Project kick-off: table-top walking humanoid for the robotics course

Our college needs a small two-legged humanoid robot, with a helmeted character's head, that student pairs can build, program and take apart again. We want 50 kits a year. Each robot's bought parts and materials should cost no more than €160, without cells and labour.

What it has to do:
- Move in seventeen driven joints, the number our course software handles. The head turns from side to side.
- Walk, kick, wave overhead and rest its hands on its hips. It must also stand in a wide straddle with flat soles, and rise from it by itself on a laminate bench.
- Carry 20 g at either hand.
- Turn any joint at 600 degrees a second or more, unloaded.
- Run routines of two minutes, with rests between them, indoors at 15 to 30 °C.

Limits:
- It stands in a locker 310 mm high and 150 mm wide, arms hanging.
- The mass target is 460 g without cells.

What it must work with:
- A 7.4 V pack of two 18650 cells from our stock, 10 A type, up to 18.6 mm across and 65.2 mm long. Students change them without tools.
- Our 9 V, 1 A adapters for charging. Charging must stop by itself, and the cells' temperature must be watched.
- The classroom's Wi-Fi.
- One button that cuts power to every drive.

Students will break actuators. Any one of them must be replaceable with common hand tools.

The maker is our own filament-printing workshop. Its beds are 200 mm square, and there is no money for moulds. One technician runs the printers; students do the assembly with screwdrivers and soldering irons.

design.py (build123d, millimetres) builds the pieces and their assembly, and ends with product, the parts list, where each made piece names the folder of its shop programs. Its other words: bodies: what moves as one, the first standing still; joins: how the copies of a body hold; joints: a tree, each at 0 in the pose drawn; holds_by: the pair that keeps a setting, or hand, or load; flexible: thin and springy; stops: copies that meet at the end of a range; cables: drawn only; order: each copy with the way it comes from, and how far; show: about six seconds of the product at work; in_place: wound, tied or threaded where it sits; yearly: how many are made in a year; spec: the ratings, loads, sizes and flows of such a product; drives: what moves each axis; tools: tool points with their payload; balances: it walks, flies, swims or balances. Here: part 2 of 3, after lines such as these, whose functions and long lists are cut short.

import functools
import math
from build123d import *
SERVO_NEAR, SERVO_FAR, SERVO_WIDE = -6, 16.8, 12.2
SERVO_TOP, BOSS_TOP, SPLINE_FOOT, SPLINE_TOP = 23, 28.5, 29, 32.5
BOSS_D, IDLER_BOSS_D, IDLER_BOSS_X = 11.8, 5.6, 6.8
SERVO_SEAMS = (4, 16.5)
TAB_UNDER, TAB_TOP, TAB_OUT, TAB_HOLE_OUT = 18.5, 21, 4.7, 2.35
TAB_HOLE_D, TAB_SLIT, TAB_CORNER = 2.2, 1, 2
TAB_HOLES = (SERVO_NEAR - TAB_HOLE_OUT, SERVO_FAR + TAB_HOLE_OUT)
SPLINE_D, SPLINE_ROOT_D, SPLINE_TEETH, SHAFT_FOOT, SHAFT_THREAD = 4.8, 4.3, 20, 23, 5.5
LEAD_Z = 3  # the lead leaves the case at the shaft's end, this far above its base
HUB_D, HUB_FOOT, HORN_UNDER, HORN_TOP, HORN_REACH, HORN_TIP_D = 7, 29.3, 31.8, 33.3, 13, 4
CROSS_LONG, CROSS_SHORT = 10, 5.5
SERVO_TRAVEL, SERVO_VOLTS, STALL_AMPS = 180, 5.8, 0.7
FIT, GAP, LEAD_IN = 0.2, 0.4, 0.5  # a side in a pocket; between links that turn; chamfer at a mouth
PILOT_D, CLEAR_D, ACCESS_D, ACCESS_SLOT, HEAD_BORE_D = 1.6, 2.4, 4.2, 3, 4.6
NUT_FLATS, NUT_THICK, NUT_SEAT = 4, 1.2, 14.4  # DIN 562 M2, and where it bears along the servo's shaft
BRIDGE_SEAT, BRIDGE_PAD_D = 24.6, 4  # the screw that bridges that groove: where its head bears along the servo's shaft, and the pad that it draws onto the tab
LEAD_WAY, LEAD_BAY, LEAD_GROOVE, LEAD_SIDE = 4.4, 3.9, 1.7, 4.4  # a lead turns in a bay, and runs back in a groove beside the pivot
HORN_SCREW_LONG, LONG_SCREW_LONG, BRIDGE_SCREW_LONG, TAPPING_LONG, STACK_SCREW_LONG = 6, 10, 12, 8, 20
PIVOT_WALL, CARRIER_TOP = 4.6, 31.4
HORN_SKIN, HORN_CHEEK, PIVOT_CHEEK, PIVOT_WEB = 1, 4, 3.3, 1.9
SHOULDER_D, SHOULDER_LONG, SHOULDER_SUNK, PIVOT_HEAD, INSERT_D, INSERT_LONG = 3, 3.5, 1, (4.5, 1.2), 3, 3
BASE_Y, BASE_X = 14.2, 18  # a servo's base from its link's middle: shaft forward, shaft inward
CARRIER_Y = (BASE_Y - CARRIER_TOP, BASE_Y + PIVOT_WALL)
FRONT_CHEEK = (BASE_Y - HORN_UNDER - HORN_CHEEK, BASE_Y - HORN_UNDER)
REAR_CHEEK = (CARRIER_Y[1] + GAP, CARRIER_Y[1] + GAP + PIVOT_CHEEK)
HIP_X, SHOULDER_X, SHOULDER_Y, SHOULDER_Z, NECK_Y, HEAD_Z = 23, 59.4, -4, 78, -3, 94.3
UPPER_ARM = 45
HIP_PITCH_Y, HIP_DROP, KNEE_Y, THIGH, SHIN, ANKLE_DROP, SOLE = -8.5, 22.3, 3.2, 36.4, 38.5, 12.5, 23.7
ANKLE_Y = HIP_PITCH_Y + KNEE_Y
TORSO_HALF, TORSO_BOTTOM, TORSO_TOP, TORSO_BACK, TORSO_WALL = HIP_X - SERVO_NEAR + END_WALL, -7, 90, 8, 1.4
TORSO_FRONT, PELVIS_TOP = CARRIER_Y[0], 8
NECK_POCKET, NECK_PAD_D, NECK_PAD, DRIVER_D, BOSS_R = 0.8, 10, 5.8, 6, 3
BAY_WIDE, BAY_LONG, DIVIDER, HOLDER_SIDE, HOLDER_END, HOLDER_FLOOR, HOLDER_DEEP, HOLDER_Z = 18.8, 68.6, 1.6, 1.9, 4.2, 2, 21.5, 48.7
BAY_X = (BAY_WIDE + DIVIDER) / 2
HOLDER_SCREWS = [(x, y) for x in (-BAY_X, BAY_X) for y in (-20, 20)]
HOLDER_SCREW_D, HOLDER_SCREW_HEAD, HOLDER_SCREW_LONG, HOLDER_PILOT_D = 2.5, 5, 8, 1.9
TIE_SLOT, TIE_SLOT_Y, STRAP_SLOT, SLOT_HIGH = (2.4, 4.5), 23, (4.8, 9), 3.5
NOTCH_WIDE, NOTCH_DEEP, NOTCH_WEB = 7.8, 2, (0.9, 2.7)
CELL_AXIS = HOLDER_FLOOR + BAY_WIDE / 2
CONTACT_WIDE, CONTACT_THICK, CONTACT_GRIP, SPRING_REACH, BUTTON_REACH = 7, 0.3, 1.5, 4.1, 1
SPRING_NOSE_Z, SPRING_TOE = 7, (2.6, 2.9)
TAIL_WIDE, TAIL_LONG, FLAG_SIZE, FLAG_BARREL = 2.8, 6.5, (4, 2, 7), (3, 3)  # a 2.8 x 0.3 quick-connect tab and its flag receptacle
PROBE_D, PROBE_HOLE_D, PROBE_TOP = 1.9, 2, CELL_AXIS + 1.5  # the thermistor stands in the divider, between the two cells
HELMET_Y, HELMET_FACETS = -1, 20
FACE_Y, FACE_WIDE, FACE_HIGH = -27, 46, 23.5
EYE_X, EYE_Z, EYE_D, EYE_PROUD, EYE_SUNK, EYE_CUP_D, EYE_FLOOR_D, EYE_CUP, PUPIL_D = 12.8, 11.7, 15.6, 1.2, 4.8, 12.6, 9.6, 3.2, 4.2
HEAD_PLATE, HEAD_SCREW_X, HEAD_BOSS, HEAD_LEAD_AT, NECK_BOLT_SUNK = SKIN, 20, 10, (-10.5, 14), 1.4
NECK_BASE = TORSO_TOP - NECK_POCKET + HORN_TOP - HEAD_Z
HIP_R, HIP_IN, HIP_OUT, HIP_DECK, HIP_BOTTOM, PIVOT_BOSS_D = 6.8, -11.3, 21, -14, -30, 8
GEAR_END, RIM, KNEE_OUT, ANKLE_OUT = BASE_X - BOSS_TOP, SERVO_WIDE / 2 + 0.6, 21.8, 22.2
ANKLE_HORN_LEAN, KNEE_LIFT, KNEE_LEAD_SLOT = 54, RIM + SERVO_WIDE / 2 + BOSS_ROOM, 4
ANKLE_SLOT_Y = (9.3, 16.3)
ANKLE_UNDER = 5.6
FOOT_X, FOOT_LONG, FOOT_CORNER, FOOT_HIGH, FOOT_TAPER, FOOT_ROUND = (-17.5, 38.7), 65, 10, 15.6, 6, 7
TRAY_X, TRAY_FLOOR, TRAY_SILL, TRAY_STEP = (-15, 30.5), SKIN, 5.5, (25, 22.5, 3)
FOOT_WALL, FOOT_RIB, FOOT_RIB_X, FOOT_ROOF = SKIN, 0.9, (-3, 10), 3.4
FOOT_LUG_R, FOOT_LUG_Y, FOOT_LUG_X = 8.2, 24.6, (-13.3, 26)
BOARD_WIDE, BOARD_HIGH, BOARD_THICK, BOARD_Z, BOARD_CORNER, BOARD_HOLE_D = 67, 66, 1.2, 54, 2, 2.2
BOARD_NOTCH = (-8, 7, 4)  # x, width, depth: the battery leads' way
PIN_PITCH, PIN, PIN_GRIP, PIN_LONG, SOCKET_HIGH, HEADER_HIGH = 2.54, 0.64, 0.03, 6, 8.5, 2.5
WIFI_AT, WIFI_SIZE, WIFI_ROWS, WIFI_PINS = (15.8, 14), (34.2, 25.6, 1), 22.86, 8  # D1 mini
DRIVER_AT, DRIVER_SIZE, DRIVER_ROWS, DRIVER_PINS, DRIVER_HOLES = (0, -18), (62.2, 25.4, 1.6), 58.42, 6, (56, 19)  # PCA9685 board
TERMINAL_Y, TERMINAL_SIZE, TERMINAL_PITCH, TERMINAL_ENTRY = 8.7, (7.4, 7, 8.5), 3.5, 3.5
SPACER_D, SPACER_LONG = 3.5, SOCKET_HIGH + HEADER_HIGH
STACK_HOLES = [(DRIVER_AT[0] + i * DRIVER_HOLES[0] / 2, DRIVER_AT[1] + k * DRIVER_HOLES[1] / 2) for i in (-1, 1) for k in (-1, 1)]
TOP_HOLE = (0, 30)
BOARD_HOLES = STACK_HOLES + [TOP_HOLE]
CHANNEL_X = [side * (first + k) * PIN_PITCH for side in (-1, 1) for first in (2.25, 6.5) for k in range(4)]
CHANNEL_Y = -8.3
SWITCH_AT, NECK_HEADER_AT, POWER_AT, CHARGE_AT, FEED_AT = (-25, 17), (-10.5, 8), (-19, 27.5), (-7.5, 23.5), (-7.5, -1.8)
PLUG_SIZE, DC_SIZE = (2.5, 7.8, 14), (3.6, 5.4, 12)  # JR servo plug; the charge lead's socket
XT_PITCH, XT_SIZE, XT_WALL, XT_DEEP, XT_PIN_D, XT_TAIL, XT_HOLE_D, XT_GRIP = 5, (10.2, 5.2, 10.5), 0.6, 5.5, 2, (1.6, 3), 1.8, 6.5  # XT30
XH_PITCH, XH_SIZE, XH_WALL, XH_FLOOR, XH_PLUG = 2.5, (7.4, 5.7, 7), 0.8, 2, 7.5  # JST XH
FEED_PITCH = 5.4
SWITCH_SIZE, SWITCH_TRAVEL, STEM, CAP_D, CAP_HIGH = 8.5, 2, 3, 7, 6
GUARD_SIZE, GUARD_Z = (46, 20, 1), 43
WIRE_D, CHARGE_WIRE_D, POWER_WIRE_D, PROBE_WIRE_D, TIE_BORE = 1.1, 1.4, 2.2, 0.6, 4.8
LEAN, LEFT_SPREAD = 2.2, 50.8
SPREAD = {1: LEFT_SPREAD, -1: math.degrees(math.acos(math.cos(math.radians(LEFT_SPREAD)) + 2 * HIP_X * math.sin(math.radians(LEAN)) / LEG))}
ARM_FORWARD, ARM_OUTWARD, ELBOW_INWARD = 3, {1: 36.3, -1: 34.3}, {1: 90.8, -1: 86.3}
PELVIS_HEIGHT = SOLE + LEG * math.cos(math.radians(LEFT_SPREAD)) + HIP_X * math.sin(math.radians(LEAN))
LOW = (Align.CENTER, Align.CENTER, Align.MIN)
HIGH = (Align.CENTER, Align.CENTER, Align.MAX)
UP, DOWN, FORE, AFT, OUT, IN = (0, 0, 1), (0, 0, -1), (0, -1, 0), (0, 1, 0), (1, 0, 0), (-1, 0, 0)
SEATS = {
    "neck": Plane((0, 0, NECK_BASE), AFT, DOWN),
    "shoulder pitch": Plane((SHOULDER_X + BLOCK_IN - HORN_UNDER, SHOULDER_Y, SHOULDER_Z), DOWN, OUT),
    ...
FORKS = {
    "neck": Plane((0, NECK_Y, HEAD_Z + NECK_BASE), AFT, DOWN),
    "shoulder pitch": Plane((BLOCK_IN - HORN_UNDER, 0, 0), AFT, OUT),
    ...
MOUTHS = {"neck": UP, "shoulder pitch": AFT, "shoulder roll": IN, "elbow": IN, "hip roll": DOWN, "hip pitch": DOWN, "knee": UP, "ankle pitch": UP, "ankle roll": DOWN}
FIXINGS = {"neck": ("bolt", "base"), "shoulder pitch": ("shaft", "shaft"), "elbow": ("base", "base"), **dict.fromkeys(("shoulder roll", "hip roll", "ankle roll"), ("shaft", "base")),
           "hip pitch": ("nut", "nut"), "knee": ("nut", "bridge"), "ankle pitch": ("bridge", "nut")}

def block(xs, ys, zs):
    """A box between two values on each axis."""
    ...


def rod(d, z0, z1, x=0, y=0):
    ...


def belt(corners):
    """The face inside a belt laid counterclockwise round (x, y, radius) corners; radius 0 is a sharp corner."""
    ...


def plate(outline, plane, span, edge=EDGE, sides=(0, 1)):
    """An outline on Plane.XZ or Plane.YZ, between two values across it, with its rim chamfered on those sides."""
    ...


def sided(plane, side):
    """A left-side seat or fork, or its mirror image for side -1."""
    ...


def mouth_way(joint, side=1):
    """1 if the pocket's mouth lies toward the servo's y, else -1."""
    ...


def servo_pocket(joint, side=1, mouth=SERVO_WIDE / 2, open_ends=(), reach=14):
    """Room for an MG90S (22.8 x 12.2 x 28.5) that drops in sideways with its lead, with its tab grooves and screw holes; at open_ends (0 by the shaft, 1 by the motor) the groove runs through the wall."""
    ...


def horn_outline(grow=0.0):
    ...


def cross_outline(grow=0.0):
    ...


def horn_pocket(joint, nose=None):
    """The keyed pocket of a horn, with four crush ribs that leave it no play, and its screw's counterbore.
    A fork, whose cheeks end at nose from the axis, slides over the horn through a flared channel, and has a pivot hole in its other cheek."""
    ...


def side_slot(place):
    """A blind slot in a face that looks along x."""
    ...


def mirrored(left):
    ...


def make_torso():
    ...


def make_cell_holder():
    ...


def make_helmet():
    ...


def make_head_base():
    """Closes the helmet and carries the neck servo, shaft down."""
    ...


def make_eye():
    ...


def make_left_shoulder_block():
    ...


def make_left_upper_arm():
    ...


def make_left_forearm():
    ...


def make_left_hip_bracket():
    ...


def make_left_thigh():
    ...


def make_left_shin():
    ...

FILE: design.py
@functools.cache
def make_left_ankle_block():
    ys, roll = (CARRIER_Y[0] - ANKLE_Y, CARRIER_Y[1] - ANKLE_Y), SEATS["ankle roll"]
    with BuildPart() as ankle:
        add(block((GEAR_END, ANKLE_OUT), ys, (-ANKLE_DROP - ANKLE_UNDER, RIM)))
        add(SEATS["ankle pitch"] * rod(PIVOT_BOSS_D, -PIVOT_WALL, 0))
        add(servo_pocket("ankle pitch", mouth=RIM, open_ends=(0, 1)), mode=Mode.SUBTRACT)
        add(servo_pocket("ankle roll", mouth=ANKLE_UNDER, open_ends=(0, 1)), mode=Mode.SUBTRACT)
        add(roll * rod(PILOT_D, TAB_TOP, CARRIER_TOP, TAB_HOLES[1]), mode=Mode.SUBTRACT)
        # The roll servo's inner screw and its lead's bay are open toward the other ankle
        add(roll * block((GEAR_END, TAB_HOLES[0]), (-ACCESS_D / 2, ACCESS_D / 2), (TAB_TOP, CARRIER_TOP)), mode=Mode.SUBTRACT)
        add(block((GEAR_END, SERVO_NEAR), (roll.origin.Y - LEAD_Z - LEAD_GROOVE, roll.origin.Y + LEAD_GROOVE), (-ANKLE_DROP - ANKLE_UNDER, LEAD_WAY / 2 - ANKLE_DROP)), mode=Mode.SUBTRACT)
        for y in ANKLE_SLOT_Y:
            add(side_slot((ANKLE_OUT, y, -ANKLE_DROP)), mode=Mode.SUBTRACT)
        # Both leads leave by one slot in the back
        add(block((BASE_X - LEAD_Z - 2, BASE_X + LEAD_GROOVE), (SERVO_FAR - 1, ys[1]), (-ANKLE_DROP, RIM)), mode=Mode.SUBTRACT)
    return ankle.part


@functools.cache
def make_left_foot():
    top = FOOT_HIGH - SOLE
    lug = belt([(0, 0, FOOT_LUG_R), (FOOT_LUG_X[0], top, 0), (FOOT_LUG_X[0], top - FOOT_ROUND, 0), (FOOT_LUG_X[1], top - FOOT_ROUND, 0), (FOOT_LUG_X[1], top, 0)])
    with BuildPart() as pockets:  # in the sole, round the tray
        with BuildSketch(Plane.XY.offset(-SOLE)):
            with Locations((sum(FOOT_X) / 2, 0)):
                RectangleRounded(FOOT_X[1] - FOOT_X[0] - 2 * FOOT_WALL, FOOT_LONG - 2 * FOOT_WALL, FOOT_CORNER - FOOT_WALL)
        extrude(amount=FOOT_HIGH - FOOT_WALL, taper=FOOT_TAPER)
        chamfer(pockets.edges().group_by(Axis.Z)[-1], FOOT_ROOF)
        with BuildSketch(Plane.XY.offset(-SOLE)):
            with Locations((TRAY_X[1] + FOOT_WALL, 0)):
                Rectangle(FOOT_LONG, 2 * (HORN_TOP - BASE_Y + FOOT_WALL), align=(Align.MAX, Align.CENTER))
                Rectangle(TRAY_X[1] - TRAY_STEP[0] + 2 * FOOT_WALL, 2 * (TRAY_STEP[1] + FOOT_WALL), align=(Align.MAX, Align.CENTER))
                Rectangle(FOOT_LONG, FOOT_RIB)
            with Locations([(x, 0) for x in (*FOOT_RIB_X, TRAY_STEP[0] - FOOT_WALL + FOOT_RIB / 2)]):
                Rectangle(FOOT_RIB, FOOT_LONG)
        extrude(amount=FOOT_HIGH, mode=Mode.SUBTRACT)
    with BuildPart() as foot:
        with BuildSketch(Plane.XY.offset(-SOLE)):
            with Locations((sum(FOOT_X) / 2, 0)):
                RectangleRounded(FOOT_X[1] - FOOT_X[0], FOOT_LONG, FOOT_CORNER)
        extrude(amount=FOOT_HIGH, taper=FOOT_TAPER)
        fillet(foot.edges().group_by(Axis.Z)[-1], FOOT_ROUND)
        add(plate(lug, Plane.XZ, (-FOOT_LUG_Y, FOOT_LUG_Y), sides=()))
        add(pockets.part, mode=Mode.SUBTRACT)
        # The tray, with a low sill toward the other foot
        between = (FRONT_CHEEK[1], REAR_CHEEK[0])
        add(block(TRAY_X, between, (TRAY_FLOOR - SOLE, FOOT_LUG_R)), mode=Mode.SUBTRACT)
        add(block((FOOT_X[0], 0), between, (TRAY_SILL - SOLE, FOOT_LUG_R)), mode=Mode.SUBTRACT)
        add(block((TRAY_STEP[0], TRAY_X[1]), (-TRAY_STEP[1], TRAY_STEP[1]), (top - TRAY_STEP[2], 0)), mode=Mode.SUBTRACT)
        add(horn_pocket("ankle roll", FOOT_LUG_R), mode=Mode.SUBTRACT)
    return foot.part


def make_right_shoulder_block():
    return mirrored(make_left_shoulder_block())


def make_right_upper_arm():
    return mirrored(make_left_upper_arm())


def make_right_forearm():
    return mirrored(make_left_forearm())


def make_right_hip_bracket():
    return mirrored(make_left_hip_bracket())


def make_right_thigh():
    return mirrored(make_left_thigh())


def make_right_shin():
    return mirrored(make_left_shin())


def make_right_ankle_block():
    return mirrored(make_left_ankle_block())


def make_right_foot():
    return mirrored(make_left_foot())


# ================================================================ the servo
def spline_outline():
    with BuildSketch() as outline:
        Polygon(*[Vector((SPLINE_ROOT_D, SPLINE_D)[k % 2] / 2, 0).rotate(Axis.Z, k * 180 / SPLINE_TEETH) for k in range(2 * SPLINE_TEETH)], align=None)
    return outline.sketch


def make_servo_case():
    middle, long = (SERVO_NEAR + SERVO_FAR) / 2, SERVO_FAR - SERVO_NEAR
    with BuildPart() as case:
        with BuildSketch():
            with Locations((middle, 0)):
                RectangleRounded(long, SERVO_WIDE, 0.8)
        extrude(amount=SERVO_TOP)
        for z in SERVO_SEAMS:
            with BuildSketch(Plane.XY.offset(z)):
                with Locations((middle, 0)):
                    Rectangle(long + 1, SERVO_WIDE + 1)
                    RectangleRounded(long - 0.4, SERVO_WIDE - 0.4, 0.6, mode=Mode.SUBTRACT)
            extrude(amount=0.3, mode=Mode.SUBTRACT)
        with BuildSketch(Plane.XY.offset(TAB_UNDER)):
            with Locations((middle, 0)):
                tabs = Rectangle(long + 2 * TAB_OUT, SERVO_WIDE)
            chamfer(tabs.vertices(), TAB_CORNER)
            with Locations([Pos(x, 0) * Rot(0, 0, turn) for x, turn in zip(TAB_HOLES, (180, 0))]):
                Circle(TAB_HOLE_D / 2, mode=Mode.SUBTRACT)
                Rectangle(TAB_OUT, TAB_SLIT, align=(Align.MIN, Align.CENTER), mode=Mode.SUBTRACT)
        extrude(amount=TAB_TOP - TAB_UNDER)
        add(rod(BOSS_D, SERVO_TOP, BOSS_TOP))
        add(rod(IDLER_BOSS_D, SERVO_TOP, BOSS_TOP, IDLER_BOSS_X))
        add(rod(SPLINE_D + 0.06, SHAFT_FOOT, BOSS_TOP), mode=Mode.SUBTRACT)
    return case.part


def make_servo_output():
    with BuildPart() as output:
        add(rod(SPLINE_D, SHAFT_FOOT, SPLINE_FOOT))
        with BuildSketch(Plane.XY.offset(SPLINE_FOOT)):
            add(spline_outline())
        extrude(amount=SPLINE_TOP - SPLINE_FOOT)
        add(rod(2, SPLINE_TOP - SHAFT_THREAD, SPLINE_TOP), mode=Mode.SUBTRACT)
    return output.part


def horn(outline, holes):
    with BuildPart() as part:
        add(rod(HUB_D, HUB_FOOT, HORN_UNDER))
        with BuildSketch(Plane.XY.offset(HORN_UNDER)):
            add(outline)
            with Locations([(x, 0) for x in holes]):
                Circle(0.5, mode=Mode.SUBTRACT)
        extrude(amount=HORN_TOP - HORN_UNDER)
        with BuildSketch(Plane.XY.offset(HUB_FOOT)):
            add(spline_outline())
        extrude(amount=SPLINE_TOP - HUB_FOOT, mode=Mode.SUBTRACT)
        add(rod(2.2, SPLINE_TOP, HORN_TOP), mode=Mode.SUBTRACT)
    return part.part


def make_horn():
    return horn(horn_outline(), (7, 10, HORN_REACH))


def make_cross_horn():
    return horn(cross_outline(), (-CROSS_LONG, -7, 7, CROSS_LONG))


# ================================================================ screws
def cross_recess(top, span, deep):
    with BuildPart() as recess:
        for turn in (0, 90):
            with BuildSketch(Plane.XZ.rotated((0, 0, turn))):
                Polygon((-span / 2, top), (-span / 6, top - deep), (span / 6, top - deep), (span / 2, top), align=None)
            extrude(amount=0.25, both=True)
    return recess.part


def screw(half_section, top):
    with BuildPart() as part:
        with BuildSketch(Plane.XZ):
            Polygon(*half_section, (0, top), align=None)
        revolve(axis=Axis.Z)
        add(cross_recess(top, 2.2, 0.9), mode=Mode.SUBTRACT)
    return part.part


def pan_head_screw(long):
    """ISO 7045 M2."""
    return screw([(0, -long), (0.75, -long), (1, 0.24 - long), (1, 0), (2, 0), (2, 0.7), (1.7, 1.25), (1.2, 1.6)], 1.6)


def make_horn_screw():
    return pan_head_screw(HORN_SCREW_LONG)


def make_long_screw():
    return pan_head_screw(LONG_SCREW_LONG)


def make_bridge_screw():
    return pan_head_screw(BRIDGE_SCREW_LONG)


def tapping(long):
    """Pan head, 2 mm, for plastics."""
    return screw([(0, -long), (0.2, -long), (1, 1.6 - long), (1, 0), (1.9, 0), (1.9, 0.96), (1.3, 1.66)], 1.66)


def make_tapping_screw():
    return tapping(TAPPING_LONG)


def make_holder_screw():
    r, head = HOLDER_SCREW_D / 2, HOLDER_SCREW_HEAD / 2
    return screw([(0, -HOLDER_SCREW_LONG), (0.1, -HOLDER_SCREW_LONG), (r, 3 - HOLDER_SCREW_LONG), (r, r - head), (head, 0)], 0)


def make_stack_screw():
    return tapping(STACK_SCREW_LONG)


def make_pivot_screw():
    """M2 shoulder screw; z = 0 is the end of the shoulder, on which the fork's cheek turns."""
    r, head, top = SHOULDER_D / 2, PIVOT_HEAD[0] / 2, SHOULDER_LONG + PIVOT_HEAD[1]
    return screw([(0, -INSERT_LONG), (0.75, -INSERT_LONG), (1, 0.24 - INSERT_LONG), (1, 0), (r - 0.1, 0), (r, 0.1), (r, SHOULDER_LONG), (head, SHOULDER_LONG), (head, top - 0.3), (head - 0.3, top)], top)


def make_pivot_insert():
    with BuildPart() as insert:
        Cylinder(INSERT_D / 2, INSERT_LONG, align=HIGH)
        Hole(1)
    return insert.part


def make_spacer():
    with BuildPart() as spacer:
        Cylinder(SPACER_D / 2, SPACER_LONG, align=LOW)
        Hole(BOARD_HOLE_D / 2)
    return spacer.part


def make_nut():
    with BuildPart() as nut:
        Box(NUT_FLATS, NUT_FLATS, NUT_THICK, align=LOW)
        Hole(1)
    return nut.part


# ================================================================ electrics
def contact(leaf):
    """Clips over a web of the holder; its leaf runs through these points (reach into the bay, height), and its tail is a quick-connect tab inside the torso."""
    half = CONTACT_THICK / 2
    inner, outer, top, end = NOTCH_WEB[0] - half, NOTCH_WEB[1] + half, HOLDER_DEEP - NOTCH_DEEP + half, -TORSO_WALL - TAIL_LONG
    with BuildPart() as part:
        with BuildSketch(Plane.YZ):
            with BuildLine():
                Polyline((outer, end), (outer, top), (inner, top), (inner, top - CONTACT_GRIP), *[(half - reach, z) for reach, z in leaf])
                offset(amount=half, kind=Kind.INTERSECTION)
            make_face()
        extrude(amount=CONTACT_WIDE / 2, both=True)
        for side in (1, -1):
            add(block((side * TAIL_WIDE / 2, side * CONTACT_WIDE), (0, HOLDER_END), (end - 1, 1)), mode=Mode.SUBTRACT)
    return part.part


def make_spring_contact():
    return contact([(SPRING_REACH, SPRING_NOSE_Z), SPRING_TOE])


def make_button_contact():
    return contact([(BUTTON_REACH, CELL_AXIS + 1), (BUTTON_REACH, CELL_AXIS - 2), (2 * CONTACT_THICK - NOTCH_WEB[0], CELL_AXIS - 5)])


def make_tab_receptacle():
    """Insulated flag receptacle; the tab enters at z = 0, and the wire leaves toward +x."""
    with BuildPart() as flag:
        Box(*FLAG_SIZE, align=LOW)
        with Locations((FLAG_BARREL[1] / 2, 0, FLAG_SIZE[2])):
            Cylinder(FLAG_BARREL[0] / 2, FLAG_SIZE[0] + FLAG_BARREL[1], rotation=(0, 90, 0))
        Box(TAIL_WIDE + FIT, CONTACT_THICK - PIN_GRIP, TAIL_LONG + FIT, align=LOW, mode=Mode.SUBTRACT)
    return flag.part


def make_thermistor():
    with BuildPart() as probe:
        Cylinder(PROBE_D / 2, TORSO_WALL + PROBE_TOP, align=LOW)
        fillet(probe.edges().sort_by(Axis.Z)[-1], 0.8)
    return probe.part


@functools.cache
def make_carrier_board():
    x, wide, deep = BOARD_NOTCH
    with BuildPart() as board:
        with BuildSketch():
            RectangleRounded(BOARD_WIDE, BOARD_HIGH, BOARD_CORNER)
            with Locations((x, BOARD_HIGH / 2)):
                RectangleRounded(wide, 2 * deep, 1, mode=Mode.SUBTRACT)
            with Locations(BOARD_HOLES):
                Circle(BOARD_HOLE_D / 2, mode=Mode.SUBTRACT)
            with Locations(POWER_AT), GridLocations(XT_PITCH, 0, 2, 1):
                Circle(XT_HOLE_D / 2, mode=Mode.SUBTRACT)
        extrude(amount=BOARD_THICK)
    return board.part


def pin_row(count, x=0, y=0, along="x"):
    steps = [(k - (count - 1) / 2) * PIN_PITCH for k in range(count)]
    return [(x + s, y) if along == "x" else (x, y + s) for s in steps]


def socket(count):
    with BuildPart() as part:
        Box(count * PIN_PITCH, 2.5, SOCKET_HIGH, align=LOW)
        with Locations([(x, y, SOCKET_HIGH) for x, y in pin_row(count)]):
            Box(PIN - PIN_GRIP, PIN, PIN_LONG + 0.5, align=HIGH, mode=Mode.SUBTRACT)
    return part.part


def make_wifi_socket():
    return socket(WIFI_PINS)


def make_driver_socket():
    return socket(DRIVER_PINS)


def make_wifi_module():
    """D1 mini; z = 0 is the top of its sockets, and its aerial points to -x."""
    top = HEADER_HIGH + WIFI_SIZE[2]
    with BuildPart() as module:
        with BuildSketch(Plane.XY.offset(HEADER_HIGH)):
            RectangleRounded(*WIFI_SIZE[:2], 2)
        extrude(amount=WIFI_SIZE[2])
        for y in (-WIFI_ROWS / 2, WIFI_ROWS / 2):
            with Locations((0, y)):
                Box(WIFI_PINS * PIN_PITCH, 2.5, HEADER_HIGH, align=LOW)
            with Locations([(px, py, -PIN_LONG) for px, py in pin_row(WIFI_PINS, 0, y)]):
                Box(PIN, PIN, PIN_LONG + top + 1, align=LOW)
        with Locations((-5, 0, top)):
            Box(24, 16, 0.8, align=LOW)
        with Locations((-1.5, 0, top + 0.8)):
            Box(15, 12, 2.4, align=LOW)
        with Locations((WIFI_SIZE[0] / 2 - 2.8, 0, HEADER_HIGH)):
            Box(5.6, 7.6, 2.7, align=HIGH)
    return module.part


def make_servo_driver():
    """PCA9685 board; z = 0 is the top of its sockets."""
    top = HEADER_HIGH + DRIVER_SIZE[2]
    with BuildPart() as driver:
        with BuildSketch(Plane.XY.offset(HEADER_HIGH)):
            RectangleRounded(*DRIVER_SIZE[:2], 3)
            with GridLocations(*DRIVER_HOLES, 2, 2):
                Circle(1.25, mode=Mode.SUBTRACT)
        extrude(amount=DRIVER_SIZE[2])
        for x in (-DRIVER_ROWS / 2, DRIVER_ROWS / 2):
            with Locations((x, 0)):
                Box(2.5, DRIVER_PINS * PIN_PITCH, HEADER_HIGH, align=LOW)
            with Locations([(px, py, -PIN_LONG) for px, py in pin_row(DRIVER_PINS, x, 0, "y")]):
                Box(PIN, PIN, PIN_LONG + top + 1, align=LOW)
        with Locations([(sum(CHANNEL_X[k:k + 4]) / 4, CHANNEL_Y, top) for k in range(0, len(CHANNEL_X), 4)]):
            Box(4 * PIN_PITCH, 3 * PIN_PITCH, HEADER_HIGH, align=LOW)
        with Locations([(px, py, top + HEADER_HIGH) for x in CHANNEL_X for px, py in pin_row(3, x, CHANNEL_Y, "y")]):
            Box(PIN, PIN, PIN_LONG, align=LOW)
        with Locations((0, -2, top)):
            Box(4.4, 9.7, 1.1, align=LOW)
        with Locations((0, TERMINAL_Y, top)):
            Box(*TERMINAL_SIZE, align=LOW)
        with Locations((0, TERMINAL_Y, top + TERMINAL_SIZE[2])), GridLocations(TERMINAL_PITCH, 0, 2, 1):
            Hole(1.3, 1)
        with Locations((-17, 7, top)):
            Cylinder(4, 9, align=LOW)
    return driver.part


def make_neck_header():
    with BuildPart() as header:
        Box(PIN_PITCH, 3 * PIN_PITCH, HEADER_HIGH, align=LOW)
        with Locations([(x, y, HEADER_HIGH) for x, y in pin_row(3, along="y")]):
            Box(PIN, PIN, PIN_LONG, align=LOW)
    return header.part


def make_servo_plug():
    """JR plug; brown goes toward the board's lower edge. The headers have no key, but plus is the middle pin, so a reversed plug does no harm."""
    with BuildPart() as plug:
        Box(*PLUG_SIZE, align=LOW)
        chamfer(plug.edges().filter_by(Axis.Z).group_by(Axis.X)[0], 0.6)
        with Locations(pin_row(3, along="y")):
            Box(PIN - PIN_GRIP, PIN, PIN_LONG + 0.5, align=LOW, mode=Mode.SUBTRACT)
    return plug.part


def xt_outline(shrink=0.0):
    """Two bevelled corners key an XT30."""
    with BuildSketch() as outline:
        Rectangle(XT_SIZE[0] - 2 * shrink, XT_SIZE[1] - 2 * shrink)
        chamfer(outline.vertices().group_by(Axis.X)[0], 1.5 - shrink / 2)
    return outline.sketch


def make_power_header():
    """XT30, with pins; minus is at the bevelled end."""
    with BuildPart() as header:
        with BuildSketch():
            add(xt_outline())
        extrude(amount=XT_SIZE[2])
        with BuildSketch(Plane.XY.offset(XT_SIZE[2])):
            add(xt_outline(XT_WALL))
            with GridLocations(XT_PITCH, 0, 2, 1):
                Circle(XT_PIN_D / 2, mode=Mode.SUBTRACT)
        extrude(amount=-XT_DEEP, mode=Mode.SUBTRACT)
        with GridLocations(XT_PITCH, 0, 2, 1):
            Cylinder(XT_TAIL[0] / 2, XT_TAIL[1], align=HIGH)
    return header.part


def make_power_plug():
    """XT30, with sockets; z = 0 lies on the header's rim."""
    with BuildPart() as plug:
        with BuildSketch():
            add(xt_outline())
        extrude(amount=XT_GRIP)
        with BuildSketch():
            add(xt_outline(XT_WALL + FIT / 2))
            with GridLocations(XT_PITCH, 0, 2, 1):
                Circle((XT_PIN_D - PIN_GRIP) / 2, mode=Mode.SUBTRACT)
        extrude(amount=FIT - XT_DEEP)
    return plug.part


def make_charge_header():
    """JST XH, two poles; the slot in its wall keys the plug."""
    with BuildPart() as header:
        Box(*XH_SIZE, align=LOW)
        with Locations((0, 0, XH_FLOOR)):
            Box(XH_SIZE[0] - 2 * XH_WALL, XH_SIZE[1] - 2 * XH_WALL, XH_SIZE[2], align=LOW, mode=Mode.SUBTRACT)
            with Locations((0, XH_SIZE[1] / 2)):
                Box(XH_PITCH + FIT, XH_SIZE[1], XH_SIZE[2], align=LOW, mode=Mode.SUBTRACT)
            with GridLocations(XH_PITCH, 0, 2, 1):
                Box(PIN, PIN, XH_SIZE[2] - XH_FLOOR - LEAD_IN, align=LOW)
    return header.part


def make_charge_plug():
    with BuildPart() as plug:
        Box(XH_SIZE[0] - 2 * XH_WALL - FIT, XH_SIZE[1] - 2 * XH_WALL - FIT, XH_PLUG, align=LOW)
        add(block((-XH_PITCH / 2, XH_PITCH / 2), (0, XH_SIZE[1] / 2), (0, XH_PLUG)))
        with GridLocations(XH_PITCH, 0, 2, 1):
            Box(PIN - PIN_GRIP, PIN, XH_SIZE[2] - XH_FLOOR, align=LOW, mode=Mode.SUBTRACT)
    return plug.part


def make_switch_body():
    with BuildPart() as body:
        Box(SWITCH_SIZE, SWITCH_SIZE, SWITCH_SIZE, align=LOW)
        with Locations((0, 0, SWITCH_SIZE)):
            Box(STEM + 0.1, STEM + 0.1, SWITCH_SIZE - 1.5, align=HIGH, mode=Mode.SUBTRACT)
    return body.part


def make_switch_cap():
    with BuildPart() as cap:
        with Locations((0, 0, SWITCH_SIZE + SWITCH_TRAVEL)):
            Cylinder(CAP_D / 2, CAP_HIGH, align=LOW)
        fillet(cap.edges().sort_by(Axis.Z)[-1], 1)
        with Locations((0, 0, SWITCH_SIZE + SWITCH_TRAVEL)):
            Box(STEM, STEM, SWITCH_SIZE - 2, align=HIGH)
    return cap.part


def make_protection_board():
    with BuildPart() as guard:
        Box(*GUARD_SIZE, align=LOW)
        with Locations([(x, 0, GUARD_SIZE[2]) for x in (-12, -4, 4)]):
            Box(5, 6, 1.5, align=LOW)
        with Locations((12, 0, GUARD_SIZE[2])):
            Box(3, 3, 1.2, align=LOW)
    return guard.part


def make_dc_socket():
    """At the end of the charge lead, which enters at z = 0."""
    with BuildPart() as part:
        Box(*DC_SIZE, align=LOW)
        chamfer(part.edges().filter_by(Axis.Z).group_by(Axis.X)[0], 0.6)
        with Locations([(0, y, DC_SIZE[2]) for y in (-PIN_PITCH / 2, PIN_PITCH / 2)]):
            Box(1, 1, PIN_LONG, align=HIGH, mode=Mode.SUBTRACT)
    return part.part


def make_cable_tie():
    with BuildPart() as tie:
        Cylinder(TIE_BORE / 2 + 0.9, 2.5)
        with Locations((TIE_BORE / 2 + 2.2, 0)):
            Box(3.8, 4.4, 4.4)
        Cylinder(TIE_BORE / 2, 5, mode=Mode.SUBTRACT)
    return tie.part


def frames(side):
    """Each link's place; side is 1 for the robot's left, -1 for its right."""
    torso = Pos(0, 0, PELVIS_HEIGHT) * Rot(0, LEAN, 0)
    shoulder = torso * Pos(side * SHOULDER_X, SHOULDER_Y, SHOULDER_Z) * Rot(-ARM_FORWARD, 0, 0)
    arm = shoulder * Rot(0, -side * ARM_OUTWARD[side], 0)
    hip = torso * Pos(side * HIP_X, 0, 0) * Rot(0, -side * SPREAD[side] - LEAN, 0)
    thigh = hip * Pos(0, HIP_PITCH_Y, -HIP_DROP)
    shin = thigh * Pos(0, KNEE_Y, -THIGH)
    ankle = shin * Pos(0, 0, -SHIN)
    return {"torso": torso, "head": torso * Pos(0, NECK_Y, HEAD_Z), "shoulder": shoulder, "upper arm": arm,
            "forearm": arm * Pos(0, 0, -UPPER_ARM) * Rot(0, side * ELBOW_INWARD[side], 0), "hip": hip, "thigh": thigh, "shin": shin, "ankle": ankle,
            "foot": ankle * Pos(0, -ANKLE_Y, -ANKLE_DROP) * Rot(0, side * SPREAD[side], 0)}


LEFT, RIGHT = frames(1), frames(-1)
TORSO, HEAD = LEFT["torso"], LEFT["head"]
HOLDER = TORSO * Location(Plane((0, TORSO_FRONT, HOLDER_Z), OUT, FORE))
# Each joint: the link that carries its servo, and the link that takes its horn
CHAIN = {"neck": ("head", "torso"), "shoulder pitch": ("torso", "shoulder"), "shoulder roll": ("upper arm", "shoulder"), "elbow": ("upper arm", "forearm"),
         "hip roll": ("torso", "hip"), "hip pitch": ("hip", "thigh"), "knee": ("thigh", "shin"), "ankle pitch": ("ankle", "shin"), "ankle roll": ("ankle", "foot")}
AXES = [("neck", 1)] + [(joint, side) for side in (1, -1) for joint in list(CHAIN)[1:]]
SIDES = {1: LEFT, -1: RIGHT}
CASE_AT = {(j, s): SIDES[s][CHAIN[j][0]] * Location(sided(SEATS[j], s)) for j, s in AXES}
HORN_AT = {(j, s): SIDES[s][CHAIN[j][1]] * Location(sided(FORKS[j], s)) for j, s in AXES}
BOARD = TORSO * Location(Plane((0, TORSO_BACK, BOARD_Z), IN, AFT))
GUARD = TORSO * Location(Plane((0, TORSO_FRONT + TORSO_WALL, GUARD_Z), IN, AFT))
FLIP = Rot(180, 0, 0)
FORKED = [axis for axis in AXES if axis[0] not in ("neck", "shoulder pitch")]
TABS = {(axis, x): fixing for axis in AXES for x, fixing in zip(TAB_HOLES, FIXINGS[axis[0]])}
BOLTED, BRIDGED, TAPPED = ([tab for tab, fixing in TABS.items() if fixing in kinds] for kinds in (("nut", "bolt"), ("bridge",), ("base", "shaft")))
NUTTED = [tab for tab in TABS if tab not in TAPPED]

# Along the servo's shaft: where a tab screw's head bears, and where its nut stands
SCREW_SEATS = {"base": Pos(0, 0, TAB_UNDER) * FLIP, "shaft": Pos(0, 0, TAB_TOP), "nut": Pos(0, 0, TAB_TOP), "bridge": Pos(0, 0, BRIDGE_SEAT), "bolt": Pos(0, 0, NECK_BASE - NECK_BOLT_SUNK)}
NUT_SEATS = {**dict.fromkeys(("nut", "bridge"), NUT_SEAT - NUT_THICK), "bolt": TAB_UNDER - NUT_THICK}
TAB_SCREW_AT = {(axis, x): CASE_AT[axis] * Pos(x, 0) * SCREW_SEATS[fixing] for (axis, x), fixing in TABS.items()}
PIVOT_AT = {axis: CASE_AT[axis] * Pos(0, 0, SHOULDER_SUNK - PIVOT_WALL) * FLIP for axis in FORKED}
ON_BOARD = lambda at, z=0: BOARD * Pos(*at, BOARD_THICK + z)
CONTACT_AT = lambda side, end: HOLDER * Pos(side * BAY_X, end * BAY_LONG / 2) * Rot(0, 0, 90 - 90 * end)
# Side and end of the two minus contacts, then of the two plus contacts; their receptacles' wires leave toward the middle
POLES = [(side, way * side) for way in (-1, 1) for side in (1, -1)]
FLAG_AT = lambda side, end: HOLDER * Location(Plane((side * BAY_X, end * (BAY_LONG / 2 + NOTCH_WEB[1] + CONTACT_THICK / 2), -TORSO_WALL), (-side, 0, 0), DOWN))
PROBE_AT = HOLDER * Pos(0, TIE_SLOT_Y, -TORSO_WALL)
DRIVER_TOP = SPACER_LONG + DRIVER_SIZE[2]
# The driver's channels, from the middle of the back outward
CHANNELS = ["ankle roll", "ankle pitch", "knee", "hip pitch", "hip roll", "shoulder pitch", "elbow", "shoulder roll"]
PLUG_AT = {(joint, side): ON_BOARD((DRIVER_AT[0] + side * x, DRIVER_AT[1] + CHANNEL_Y), DRIVER_TOP + HEADER_HIGH) for side in (1, -1) for joint, x in zip(CHANNELS, CHANNEL_X)}
PLUG_AT[AXES[0]] = ON_BOARD(NECK_HEADER_AT, HEADER_HIGH)


def body_of(link, side):
    return link if link in ("torso", "head") else f"{'left' if side > 0 else 'right'} {link}"


def way_of(place, direction):
    """A direction of that place, in the product's frame."""
    return ((place * Pos(*direction)).position - place.position).normalized()


# ================================================================ leads
# A way is a list of (link, x, y, z), with the lead's direction and the way across its ribbon where they matter; it is written for the left side, and x changes sign on the right.
# The servos are bought with leads of 250, those of the ankles with 400; what its way doesn't need is folded into the bundle on the back and left off
def along_groove(joint, end):
    """Out of the case by the shaft, round in the bay, and along the base as far as end."""
    seat, way, low = SEATS[joint], mouth_way(joint), -LEAD_GROOVE / 2
    turned = lambda v: tuple(seat.from_local_coords(v) - seat.origin)
    at = lambda place, heading, flat: (CHAIN[joint][0], *seat.from_local_coords(place), turned(heading), turned(flat))
    return [at((SERVO_NEAR, 0, LEAD_Z), IN, AFT), at((SERVO_NEAR - LEAD_BAY + WIRE_D * 0.8, way * LEAD_SIDE / 2, (LEAD_Z + low) / 2), (0, way * LEAD_SIDE, low - LEAD_Z), (0, way * (LEAD_Z - low), LEAD_SIDE)),
            at((SERVO_NEAR, way * LEAD_SIDE, low), OUT, AFT), at((end, way * LEAD_SIDE, low), OUT, AFT)]


in_torso = lambda *points: [("torso", *p) for p in points]
OUT_OF_SERVO = {
    "neck": [("head", 0, SERVO_NEAR, NECK_BASE - LEAD_Z, FORE, OUT), ("head", -5, -11.5, 25, IN, UP), ("head", -10.5, -4, 23), ("head", -10.5, 10, 15), ("head", *HEAD_LEAD_AT, 1, DOWN, AFT)],
    "shoulder pitch": along_groove("shoulder pitch", SERVO_FAR) + in_torso((10, 0, 34), (15, 8, 15), (21, 27, 13), (24, 46, 16), (22, 52, 25)),
    "shoulder roll": along_groove("shoulder roll", 12) + [("upper arm", -9.5, 16.5, -19.5), ("upper arm", -13, 25, -21)],
    "elbow": along_groove("elbow", 12) + [("upper arm", -9.5, 16.5, -25.5), ("upper arm", -13, 25, -27)],
    "hip roll": along_groove("hip roll", 14) + in_torso((3.5, 19.5, -3.5, AFT), (9, 31, 3), (17, 45, 11), (18, 51, 23)),
    "hip pitch": along_groove("hip pitch", 31),
    "knee": [("thigh", BASE_X - LEAD_Z, KNEE_Y - SERVO_NEAR, -THIGH, AFT, UP), ("thigh", BASE_X - LEAD_Z, 14.5, 4.4 - THIGH, (0, 1, 1.2)), ("thigh", 14, 21, 11 - THIGH, (-0.2, 1, 0.5))],
    "ankle pitch": along_groove("ankle pitch", 23),
    "ankle roll": along_groove("ankle roll", 8) + [("ankle", 15.5, 20.7, -9.5, (0.2, 0.3, 1)), ("ankle", 16, 26, -2, (0, 1, 0.3), OUT)],
}
# Two ties a side bundle the ankle's two leads. Between them the leads bow out behind the knee and loop behind the hip, which is more than the leg's whole range takes up
TIES = [("ankle", 15, 39, 4), ("torso", 7, 50, 4)]
tied = lambda number, k: (*TIES[number][:2], TIES[number][2] + k * WIRE_D / 2, TIES[number][3], UP, OUT)
up_the_leg = lambda k: [tied(0, k), ("shin", 12, 43 + k, -20 - k), ("shin", 8, 60 + k, -8 - k), ("thigh", 5, 62 + k, -27 + k), ("thigh", 3, 48 + k, -17 + k), ("hip", 2, 41 + k, -27),
                        ("hip", 4, 47 + k, -14 - k), *in_torso((38, 55 + k, 7), (30, 58 + k, 18), (21, 60 + k, 6), (18, 58 + k, -24), (10, 53 + k, -26)), tied(1, k), ("torso", 6.3 - 1.3 * k, 51 + k, 20)]
SLACK = {
    ("neck", 1): in_torso((-11, 22, 88), (-15, 40, 81), (-9, 52, 67), (6, 49, 58), (10.5, 36, 61)),
    ("shoulder roll", 1): in_torso((42, 36, 52), (29, 43, 43), (31, 45, 27), (43, 46, 20), (52, 47, 31), (48, 50, 46), (34, 54, 47), (26, 52, 35)),
    ("elbow", 1): in_torso((45, 39, 51), (27, 49, 50), (22, 58, 37), (33, 59, 21), (48, 58, 19), (57, 57, 32), (50, 57, 47), (33, 59, 45), (23, 54, 33)),
    ("hip pitch", 1): [("hip", 10, 33, -24), *in_torso((24, 35, -14), (14, 40, -10), (9, 46, -20), (13, 48, -36), (9, 48, -47), (2, 47, -36), (3, 45, -14), (12, 46, 2), (13, 48, 19))],
    ("knee", 1): [("hip", 8, 23, -46), ("hip", -4, 34, -47), ("hip", -18, 41, -50), *in_torso((29, 42, -59), (10, 42, -54), (-1, 42, -39), (-2, 42, -16), (4, 43, 6), (10, 48, 19))],
    ("shoulder roll", -1): in_torso((46, 35, 52), (29, 43, 42), (30, 45, 26), (41, 46, 19), (49, 47, 30), (47, 50, 45), (35, 54, 49), (26, 52, 36)),
    ("elbow", -1): in_torso((51, 35, 42), (34, 41, 34), (24, 56, 21), (36, 59, 13), (49, 58, 24), (50, 57, 44), (41, 57, 54), (27, 58, 47), (23, 54, 33)),
    ("hip pitch", -1): [("hip", 10, 31, -27), *in_torso((30, 32, -23), (17, 31, -28), (8, 32, -21), (8, 37, -4), (12, 48, 15))],
    ("knee", -1): [("hip", 7, 23, -48), ("hip", -10, 34, -52), *in_torso((34, 37, -57), (10, 37, -62), (-6, 37, -55), (-19, 37, -39), (-24, 38, -17), (-12, 40, 0), (4, 44, 10), (10, 49, 22))],
    **{(joint, side): up_the_leg(k) for side in (1, -1) for joint, k in (("ankle pitch", -1), ("ankle roll", 1))},
}
DC_SOCKET = Location(Plane((-31, 151, DC_SIZE[0] / 2), DOWN, (1, 0.3, 0)))
DC_WAY = in_torso((7, 34, 77), (3, 50, 72), (-1, 57, 47), (-5, 58, 15), (-8, 62, -10), (-13, 66, -28), (-29, 72, -47))
DC_FLOOR = [(-45, 82, 26), (-62, 94, 8), (-84, 102, 2), (-98, 112, 2), (-88, 126, 2), (-56, 139, 2)]


def spots(way, side):
    """A way's points as (body, place, direction or None, way across or None)."""
    turned = lambda link, rest: [way_of(SIDES[side][link], (side * x, y, z)) for x, y, z in rest] + [None] * (2 - len(rest))
    return [(body_of(link, side), (SIDES[side][link] * Pos(side * x, y, z)).position, *turned(link, rest)) for link, x, y, z, *rest in way]


def wires(points, colours, d, last_pitch=None, first_pitch=None):
    """Wires side by side along the points; the ribbon twists evenly between the points that say how it lies."""
    places = [point[1] for point in points]
    ways = [w or ((places[k + 1] - p).normalized() + (p - places[k - 1]).normalized()).normalized() for k, (_, p, w, _) in enumerate(points)]
    first, last_set = points[0][3] or Vector(OUT), 0
    across = [(first - ways[0] * first.dot(ways[0])).normalized()]
    for k, (v, w) in enumerate(zip(ways, ways[1:]), 1):
        across.append(across[-1] - (v + w) * (across[-1].dot(w) / (1 + v.dot(w))))
        if points[k][3]:
            twist = math.degrees(math.atan2(across[k].cross(points[k][3]).dot(w), across[k].dot(points[k][3])))
            twist = twist if k == len(ways) - 1 else (twist + 90) % 180 - 90
            for n in range(last_set + 1, k + 1):
                across[n] = across[n].rotate(Axis((0, 0, 0), ways[n]), twist * (n - last_set) / (k - last_set))
            last_set = k
    pitches = [first_pitch or d] + [d] * (len(ways) - 2) + [last_pitch or d]
    return [{"d": d, "finish": f"{colour} plastic", "through": [[body, list(p + a * pitch * (n - (len(colours) - 1) / 2)), list(w)] for (body, p, *_), w, a, pitch in zip(points, ways, across, pitches)]}
            for n, colour in enumerate(colours)]


def into_plug(plug, high, across):
    return "torso", (plug * Pos(0, 0, high)).position, way_of(plug, DOWN), way_of(plug, across)


def servo_lead(axis):
    return wires(spots(OUT_OF_SERVO[axis[0]] + SLACK.get(axis, []), axis[1]) + [into_plug(PLUG_AT[axis], PLUG_SIZE[2], AFT)], ("#4a2518", "#a3221c", "#e07424"), WIRE_D, PIN_PITCH)


def cell_wire(side, end, colour):
    """From a contact's receptacle to its pad on the protection board."""
    flag, pad = FLAG_AT(side, end) * Pos(FLAG_SIZE[0] / 2 + FLAG_BARREL[1], 0, FLAG_SIZE[2]), GUARD * Pos(-side * 19, end * 7, GUARD_SIZE[2])
    between = in_torso((side * 2.6, -10.5, HOLDER_Z + end * 31), (side * 3.6, -11.5, HOLDER_Z + end * 20), (side * 9, -9, GUARD_Z + end * 9))
    return wires([("torso", flag.position, way_of(flag, OUT), way_of(TORSO, AFT)), *spots(between, 1), ("torso", pad.position, way_of(TORSO, (side * 0.8, -1, 0)), None)], (colour,), POWER_WIRE_D)


def on_board(*points):
    return [("torso", ON_BOARD((x, y), z).position, way_of(BOARD, way), way_of(BOARD, OUT)) for x, y, z, way in points]


POWER_PLUG, CHARGE_PLUG = ON_BOARD(POWER_AT, XT_SIZE[2]), ON_BOARD(CHARGE_AT, XH_FLOOR)
NOTCH_AT = (-BOARD_NOTCH[0], TORSO_BACK + BOARD_THICK / 2, BOARD_Z + (BOARD_HIGH - BOARD_NOTCH[2]) / 2)
GUARD_FACE = TORSO_FRONT + TORSO_WALL + GUARD_SIZE[2]
POWER_WAY = in_torso((0, GUARD_FACE, GUARD_Z + 5, (0, 1, 0.5)), (1, -2, 56), (4, 4.6, 68), (7.5, 4.6, 78), (*NOTCH_AT, (0, 1, 0.5), OUT), (9, 24, 89), (13, 37, 88), (18, 36, 82))
PROBE_WAY = in_torso((0, TORSO_FRONT + TORSO_WALL, HOLDER_Z + TIE_SLOT_Y, AFT, OUT), (0, -11.5, 66), (0, -11, 57), (0, GUARD_FACE, GUARD_Z + 9, (0, -1, -0.6), OUT))
# The servo rail's two wires are soldered into the carrier, and loop into the driver's screw terminal
FEED_WAY = on_board((*FEED_AT, 0, UP), (FEED_AT[0] + 2, FEED_AT[1], 22, UP), (-4, 5, 29, AFT), (-2, 11.5, 23, DOWN), (-0.5, 5, 16.5, FORE),
                    (DRIVER_AT[0], DRIVER_AT[1] + TERMINAL_Y + TERMINAL_SIZE[1] / 2, DRIVER_TOP + TERMINAL_ENTRY, FORE))
CHARGE_WAY = [("torso", DC_SOCKET.position, way_of(DC_SOCKET, DOWN), way_of(DC_SOCKET, AFT)), *[("torso", Vector(p), None, None) for p in DC_FLOOR[::-1]], *spots(DC_WAY[::-1], 1)]
CABLES = [
    *[wire for axis in AXES for wire in servo_lead(axis)],
    *cell_wire(1, 1, "red"), *cell_wire(-1, 1, "black"), *cell_wire(1, -1, "blue"), *cell_wire(-1, -1, "blue"),
    *wires(spots(PROBE_WAY, 1), ("black", "black"), PROBE_WIRE_D),
    *wires(spots(POWER_WAY, 1) + [into_plug(POWER_PLUG, XT_GRIP, OUT)], ("black", "red"), POWER_WIRE_D, XT_PITCH),
    *wires(FEED_WAY, ("black", "red"), POWER_WIRE_D, TERMINAL_PITCH, FEED_PITCH),
    *wires(CHARGE_WAY + [into_plug(CHARGE_PLUG, XH_PLUG, OUT)], ("#a3221c", "black"), CHARGE_WIRE_D, XH_PITCH),
]

if __name__ == "__main__":
    servo_case, servo_output, arm_horn, eye = make_servo_case(), make_servo_output(), make_horn(), make_eye()
    horn_screw, long_screw, tapping_screw, holder_screw, pivot_screw, nut = make_horn_screw(), make_long_screw(), make_tapping_screw(), make_holder_screw(), make_pivot_screw(), make_nut()
    pivot_insert, bridge_screw, stack_screw, spacer, tab_receptacle = make_pivot_insert(), make_bridge_screw(), make_stack_screw(), make_spacer(), make_tab_receptacle()
    spring_contact, button_contact, wifi_socket, driver_socket, servo_plug, cable_tie = make_spring_contact(), make_button_contact(), make_wifi_socket(), make_driver_socket(), make_servo_plug(), make_cable_tie()
    assembly = Compound(children=[
        TORSO * make_torso(),  # Torso-1
        HOLDER * make_cell_holder(),  # Cell holder-1
        HEAD * make_helmet(),  # Helmet-1
        HEAD * make_head_base(),  # Head base-1
        *[HEAD * Location(Plane((side * EYE_X, FACE_Y + EYE_SUNK, EYE_Z), OUT, FORE)) * eye for side in (1, -1)],  # Eye
        LEFT["shoulder"] * make_left_shoulder_block(),  # Left shoulder block-1
        RIGHT["shoulder"] * make_right_shoulder_block(),  # Right shoulder block-1
        LEFT["upper arm"] * make_left_upper_arm(),  # Left upper arm-1
        RIGHT["upper arm"] * make_right_upper_arm(),  # Right upper arm-1
        LEFT["forearm"] * make_left_forearm(),  # Left forearm-1
        RIGHT["forearm"] * make_right_forearm(),  # Right forearm-1
        LEFT["hip"] * make_left_hip_bracket(),  # Left hip bracket-1
        RIGHT["hip"] * make_right_hip_bracket(),  # Right hip bracket-1
        LEFT["thigh"] * make_left_thigh(),  # Left thigh-1
        RIGHT["thigh"] * make_right_thigh(),  # Right thigh-1
        LEFT["shin"] * make_left_shin(),  # Left shin-1
        RIGHT["shin"] * make_right_shin(),  # Right shin-1
        LEFT["ankle"] * make_left_ankle_block(),  # Left ankle block-1
        RIGHT["ankle"] * make_right_ankle_block(),  # Right ankle block-1
        LEFT["foot"] * make_left_foot(),  # Left foot-1
        RIGHT["foot"] * make_right_foot(),  # Right foot-1
        *[CASE_AT[axis] * servo_case for axis in AXES],  # Servo case
        *[HORN_AT[axis] * servo_output for axis in AXES],  # Servo output
        *[HORN_AT[axis] * arm_horn for axis in AXES[1:]],  # Horn
        HORN_AT[AXES[0]] * make_cross_horn(),  # Cross horn-1
        *[HORN_AT[axis] * Pos(0, 0, HORN_TOP + HORN_SKIN) * horn_screw for axis in AXES[1:]],  # Horn screw
        *[PIVOT_AT[axis] * pivot_insert for axis in FORKED],  # Pivot insert
        *[PIVOT_AT[axis] * pivot_screw for axis in FORKED],  # Pivot screw
        *[TAB_SCREW_AT[tab] * long_screw for tab in BOLTED],  # Long screw
        HORN_AT[AXES[0]] * Pos(0, 0, HORN_TOP + NECK_PAD - NECK_POCKET) * long_screw,  # Long screw
        *[TAB_SCREW_AT[tab] * bridge_screw for tab in BRIDGED],  # Bridge screw
        *[CASE_AT[axis] * Pos(x, 0, NUT_SEATS[TABS[axis, x]]) * nut for axis, x in NUTTED],  # Nut
        *[TAB_SCREW_AT[tab] * tapping_screw for tab in TAPPED],  # Tapping screw
        *[HEAD * Pos(side * HEAD_SCREW_X, HELMET_Y) * FLIP * tapping_screw for side in (1, -1)],  # Tapping screw
        ON_BOARD(TOP_HOLE) * tapping_screw,  # Tapping screw
        *[ON_BOARD(at) * spacer for at in STACK_HOLES],  # Spacer
        *[ON_BOARD(at, DRIVER_TOP) * stack_screw for at in STACK_HOLES],  # Stack screw
        *[HOLDER * Pos(x, y, HOLDER_FLOOR) * holder_screw for x, y in HOLDER_SCREWS],  # Holder screw
        *[CONTACT_AT(*pole) * spring_contact for pole in POLES[:2]],  # Spring contact
        *[CONTACT_AT(*pole) * button_contact for pole in POLES[2:]],  # Button contact
        *[FLAG_AT(*pole) * tab_receptacle for pole in POLES],  # Tab receptacle
        PROBE_AT * make_thermistor(),  # Thermistor-1
        GUARD * make_protection_board(),  # Protection board-1
        BOARD * make_carrier_board(),  # Carrier board-1
        *[ON_BOARD(WIFI_AT) * Pos(0, y) * wifi_socket for y in (-WIFI_ROWS / 2, WIFI_ROWS / 2)],  # Wi-Fi socket
        *[ON_BOARD(DRIVER_AT) * Pos(x, 0) * Rot(0, 0, 90) * driver_socket for x in (-DRIVER_ROWS / 2, DRIVER_ROWS / 2)],  # Driver socket
        ON_BOARD(WIFI_AT, SOCKET_HIGH) * make_wifi_module(),  # Wi-Fi module-1
        ON_BOARD(DRIVER_AT, SOCKET_HIGH) * make_servo_driver(),  # Servo driver-1
        ON_BOARD(NECK_HEADER_AT) * make_neck_header(),  # Neck header-1
        ON_BOARD(POWER_AT) * make_power_header(),  # Power header-1
        POWER_PLUG * make_power_plug(),  # Power plug-1
        ON_BOARD(CHARGE_AT) * make_charge_header(),  # Charge header-1
        CHARGE_PLUG * make_charge_plug(),  # Charge plug-1
        ON_BOARD(SWITCH_AT) * make_switch_body(),  # Switch body-1
        ON_BOARD(SWITCH_AT) * make_switch_cap(),  # Switch cap-1
        *[PLUG_AT[axis] * servo_plug for axis in AXES],  # Servo plug
        DC_SOCKET * make_dc_socket(),  # DC socket-1
        *[SIDES[side][link] * Pos(side * x, y, z) * Rot(0, 0, 90) * cable_tie for side in (1, -1) for link, x, y, z in TIES],  # Cable tie
    ])

# ================================================================ the product
ORANGE, BLACK = "#ff5a1e plastic", "black plastic"
LINKS = {"shoulder": ("shoulder block", ORANGE), "upper arm": ("upper arm", BLACK), "forearm": ("forearm", ORANGE), "hip": ("hip bracket", ORANGE),
         "thigh": ("thigh", BLACK), "shin": ("shin", ORANGE), "ankle": ("ankle block", BLACK), "foot": ("foot", ORANGE)}
PRINTS = {"Torso": BLACK, "Cell holder": ORANGE, "Helmet": ORANGE, "Head base": ORANGE, "Eye": "white plastic",
          **{f"{side} {name}": finish for side in ("Left", "Right") for name, finish in LINKS.values()}}
SERVO = "MG90S metal-gear micro servo 4.8-6 V, 180 deg"
SWITCH = "latching push switch 8.5 x 8.5, 30 V 0.5 A"

name_of = lambda axis: axis[0] if axis[0] == "neck" else body_of(*axis)
link_piece = lambda link, side: f"{'Left' if side > 0 else 'Right'} {LINKS[link][0]}-1"
case = lambda axis: f"Servo case-{AXES.index(axis) + 1}"
output = lambda axis: f"Servo output-{AXES.index(axis) + 1}"
horn_of = lambda axis: f"Horn-{AXES.index(axis)}" if AXES.index(axis) else "Cross horn-1"
horn_screw_of = lambda axis: f"Horn screw-{AXES.index(axis)}" if AXES.index(axis) else f"Long screw-{len(BOLTED) + 1}"
pivot = lambda axis: [f"Pivot {part}-{FORKED.index(axis) + 1}" for part in ("insert", "screw")] if axis in FORKED else []
numbered = lambda name, among, axis: [f"{name}-{k + 1}" for k, (a, _) in enumerate(among) if a == axis]
tab_screws = lambda axis: numbered("Long screw", BOLTED, axis) + numbered("Bridge screw", BRIDGED, axis) + numbered("Tapping screw", TAPPED, axis)
several = lambda name, count, after=0: [f"{name}-{after + k + 1}" for k in range(count)]
HEAD_SCREWS, TOP_SCREW = several("Tapping screw", 2, len(TAPPED)), several("Tapping screw", 1, len(TAPPED) + 2)
CONTACTS, FLAGS = several("Spring contact", 2) + several("Button contact", 2), several("Tab receptacle", len(POLES))
piece_of = lambda link, side: {"torso": "Torso-1", "head": "Head base-1"}.get(link) or link_piece(link, side)
SOLDERED = several("Wi-Fi socket", 2) + several("Driver socket", 2) + ["Neck header-1", "Power header-1", "Charge header-1"]

BODIES = {"torso": ["Torso-1"], "head": ["Helmet-1", "Head base-1", *several("Eye", 2), *HEAD_SCREWS], "power button": ["Switch cap-1"],
          **{body_of(link, side): [link_piece(link, side)] for side in (1, -1) for link in LINKS}}
for axis in AXES:
    carrier, fork = (body_of(link, axis[1]) for link in CHAIN[axis[0]])
    BODIES[carrier] += [case(axis), *tab_screws(axis), *numbered("Nut", NUTTED, axis), *pivot(axis)]
    BODIES[fork] += [output(axis), horn_of(axis), horn_screw_of(axis)]
TIED = [(side, link) for side in (1, -1) for link, *_ in TIES]
for number, (side, link) in enumerate(TIED):
    BODIES[body_of(link, side)].append(f"Cable tie-{number + 1}")

# Each joint: the link it stands on, the link it moves, its positive axis on the left side, and its range from upright
MOTION = {"neck": ("torso", "head", UP, (-90, 90)),
          "shoulder pitch": ("torso", "shoulder", IN, (-45, 135)),  # forward
          "shoulder roll": ("shoulder", "upper arm", FORE, (-15, 165)),  # outward
          "elbow": ("upper arm", "forearm", AFT, (-80, 100)),  # inward
          "hip roll": ("torso", "hip", FORE, (-20, 90)),  # outward
          "hip pitch": ("hip", "thigh", IN, (-40, 90)),  # forward
          "knee": ("thigh", "shin", OUT, (0, 110)),
          "ankle pitch": ("shin", "ankle", IN, (-45, 50)),  # toes up
          "ankle roll": ("ankle", "foot", AFT, (-25, 60))}  # sole inward
posed = lambda joint, side: {"shoulder pitch": ARM_FORWARD, "shoulder roll": ARM_OUTWARD[side], "elbow": ELBOW_INWARD[side], "hip roll": SPREAD[side] + side * LEAN, "ankle roll": SPREAD[side]}.get(joint, 0)
# What moves first, to these angles from upright: the hand leaves the hip, and the knee's last 12 degrees need a squat, or the ankle meets the hip
MOVES_FIRST = {"shoulder pitch": {"shoulder roll": 90, "elbow": 0}, "shoulder roll": {"shoulder pitch": 90, "elbow": 0}, "elbow": {"shoulder roll": 90},
               "hip roll": {"shoulder roll": 90, "elbow": 0}, "hip pitch": {"shoulder roll": 90, "elbow": 0},
               "knee": {"shoulder roll": 90, "elbow": 0, "hip pitch": 55, "ankle pitch": 45}}


def hinge(axis):
    joint, side = axis
    on, moves, (x, y, z), ends = MOTION[joint]
    first = {name_of((other, side)): round(angle - posed(other, side), 1) for other, angle in MOVES_FIRST.get(joint, {}).items()}
    return {"name": name_of(axis), "type": "hinge", "on": body_of(on, side), "moves": body_of(moves, side), "at": list((CASE_AT[axis] * Pos(0, 0, BOSS_TOP)).position),
            "axis": list(way_of(SIDES[side][on], (x, side * y, z))), "range": [round(end - posed(joint, side), 1) for end in ends], **({"after": first} if first else {})}


def fitting_angle(axis):
    """Where a servo stands, 0 to 180 counterclockwise seen from its shaft, while its horn goes on in the drawn pose; the middle of its travel is then the middle of the joint's range.
    The spline's nearest tooth is up to 9 degrees off, which the controller trims."""
    joint, side = axis
    on, _, (x, y, z), ends = MOTION[joint]
    turn = way_of(SIDES[side][on], (x, side * y, z)).dot(way_of(CASE_AT[axis], UP)) * (1 if CHAIN[joint][0] == on else -1)
    return round(SERVO_TRAVEL / 2 + turn * (posed(joint, side) - sum(ends) / 2))


def put(copies, place, direction, travel):
    return {"put": copies, "from": list(way_of(place, direction)), "travel": travel}


def servo_steps(axis):
    """The nuts go into their slots; the servo drops into its pocket and is screwed by its tabs; it is driven to its fitting angle, and its horn goes on."""
    joint, side = axis
    seat, link, nuts = CASE_AT[axis], SIDES[side][CHAIN[joint][0]], numbered("Nut", NUTTED, axis)
    mouth = way_of(link, (side * MOUTHS[joint][0], *MOUTHS[joint][1:]))
    drop = {"put": [case(axis), output(axis)], "from": list(mouth), "travel": 30}
    if joint == "knee":  # it comes in from behind, between the thigh's plates
        drop = {"put": drop["put"], "path": [list(mouth * KNEE_LIFT), list(way_of(link, AFT) * 45)]}
    if joint == "neck":
        steps = [drop, put(nuts, seat, IN, 15)]
    else:
        steps = [*[{"put": [n], "path": [list(way_of(seat, way) * 2 * NUT_FLATS), list(mouth * KNEE_LIFT), list(way_of(link, AFT) * 45)]} for n, way in zip(nuts, (OUT, IN))], drop]
    screws = [put([copy], TAB_SCREW_AT[tab], UP, 35) for copy, tab in zip(tab_screws(axis), [tab for tab in BOLTED + BRIDGED + TAPPED if tab[0] == axis])]
    inserts = [put([copy], seat, DOWN, 10) for copy in pivot(axis)[:1]]
    return [*inserts, *steps, *screws, {**put([horn_of(axis)], seat, UP, 10), "servo_at": fitting_angle(axis)}]


def fork_steps(axis, copy, way):
    """A fork and a carrier slide together along the horn's arm, until the horn wedges between its ribs; then the horn screw and the pivot screw go in."""
    return [put([copy], HORN_AT[axis], way, 35), put([horn_screw_of(axis)], HORN_AT[axis], UP, 14), put(pivot(axis)[1:], HORN_AT[axis], DOWN, 14)]


def carrier_group(link, side, joints):
    return {"group": body_of(link, side), "steps": [{"put": [link_piece(link, side)]}, *[step for joint in joints for step in servo_steps((joint, side))]]}


def arm_steps(side):
    group = carrier_group("upper arm", side, ("shoulder roll", "elbow"))
    group["steps"] += fork_steps(("elbow", side), link_piece("forearm", side), OUT)
    pitch = HORN_AT["shoulder pitch", side]
    return [put([link_piece("shoulder", side)], pitch, UP, 15), put([horn_screw_of(("shoulder pitch", side))], pitch, UP, 35),
            group, *fork_steps(("shoulder roll", side), "@" + group["group"], IN)]
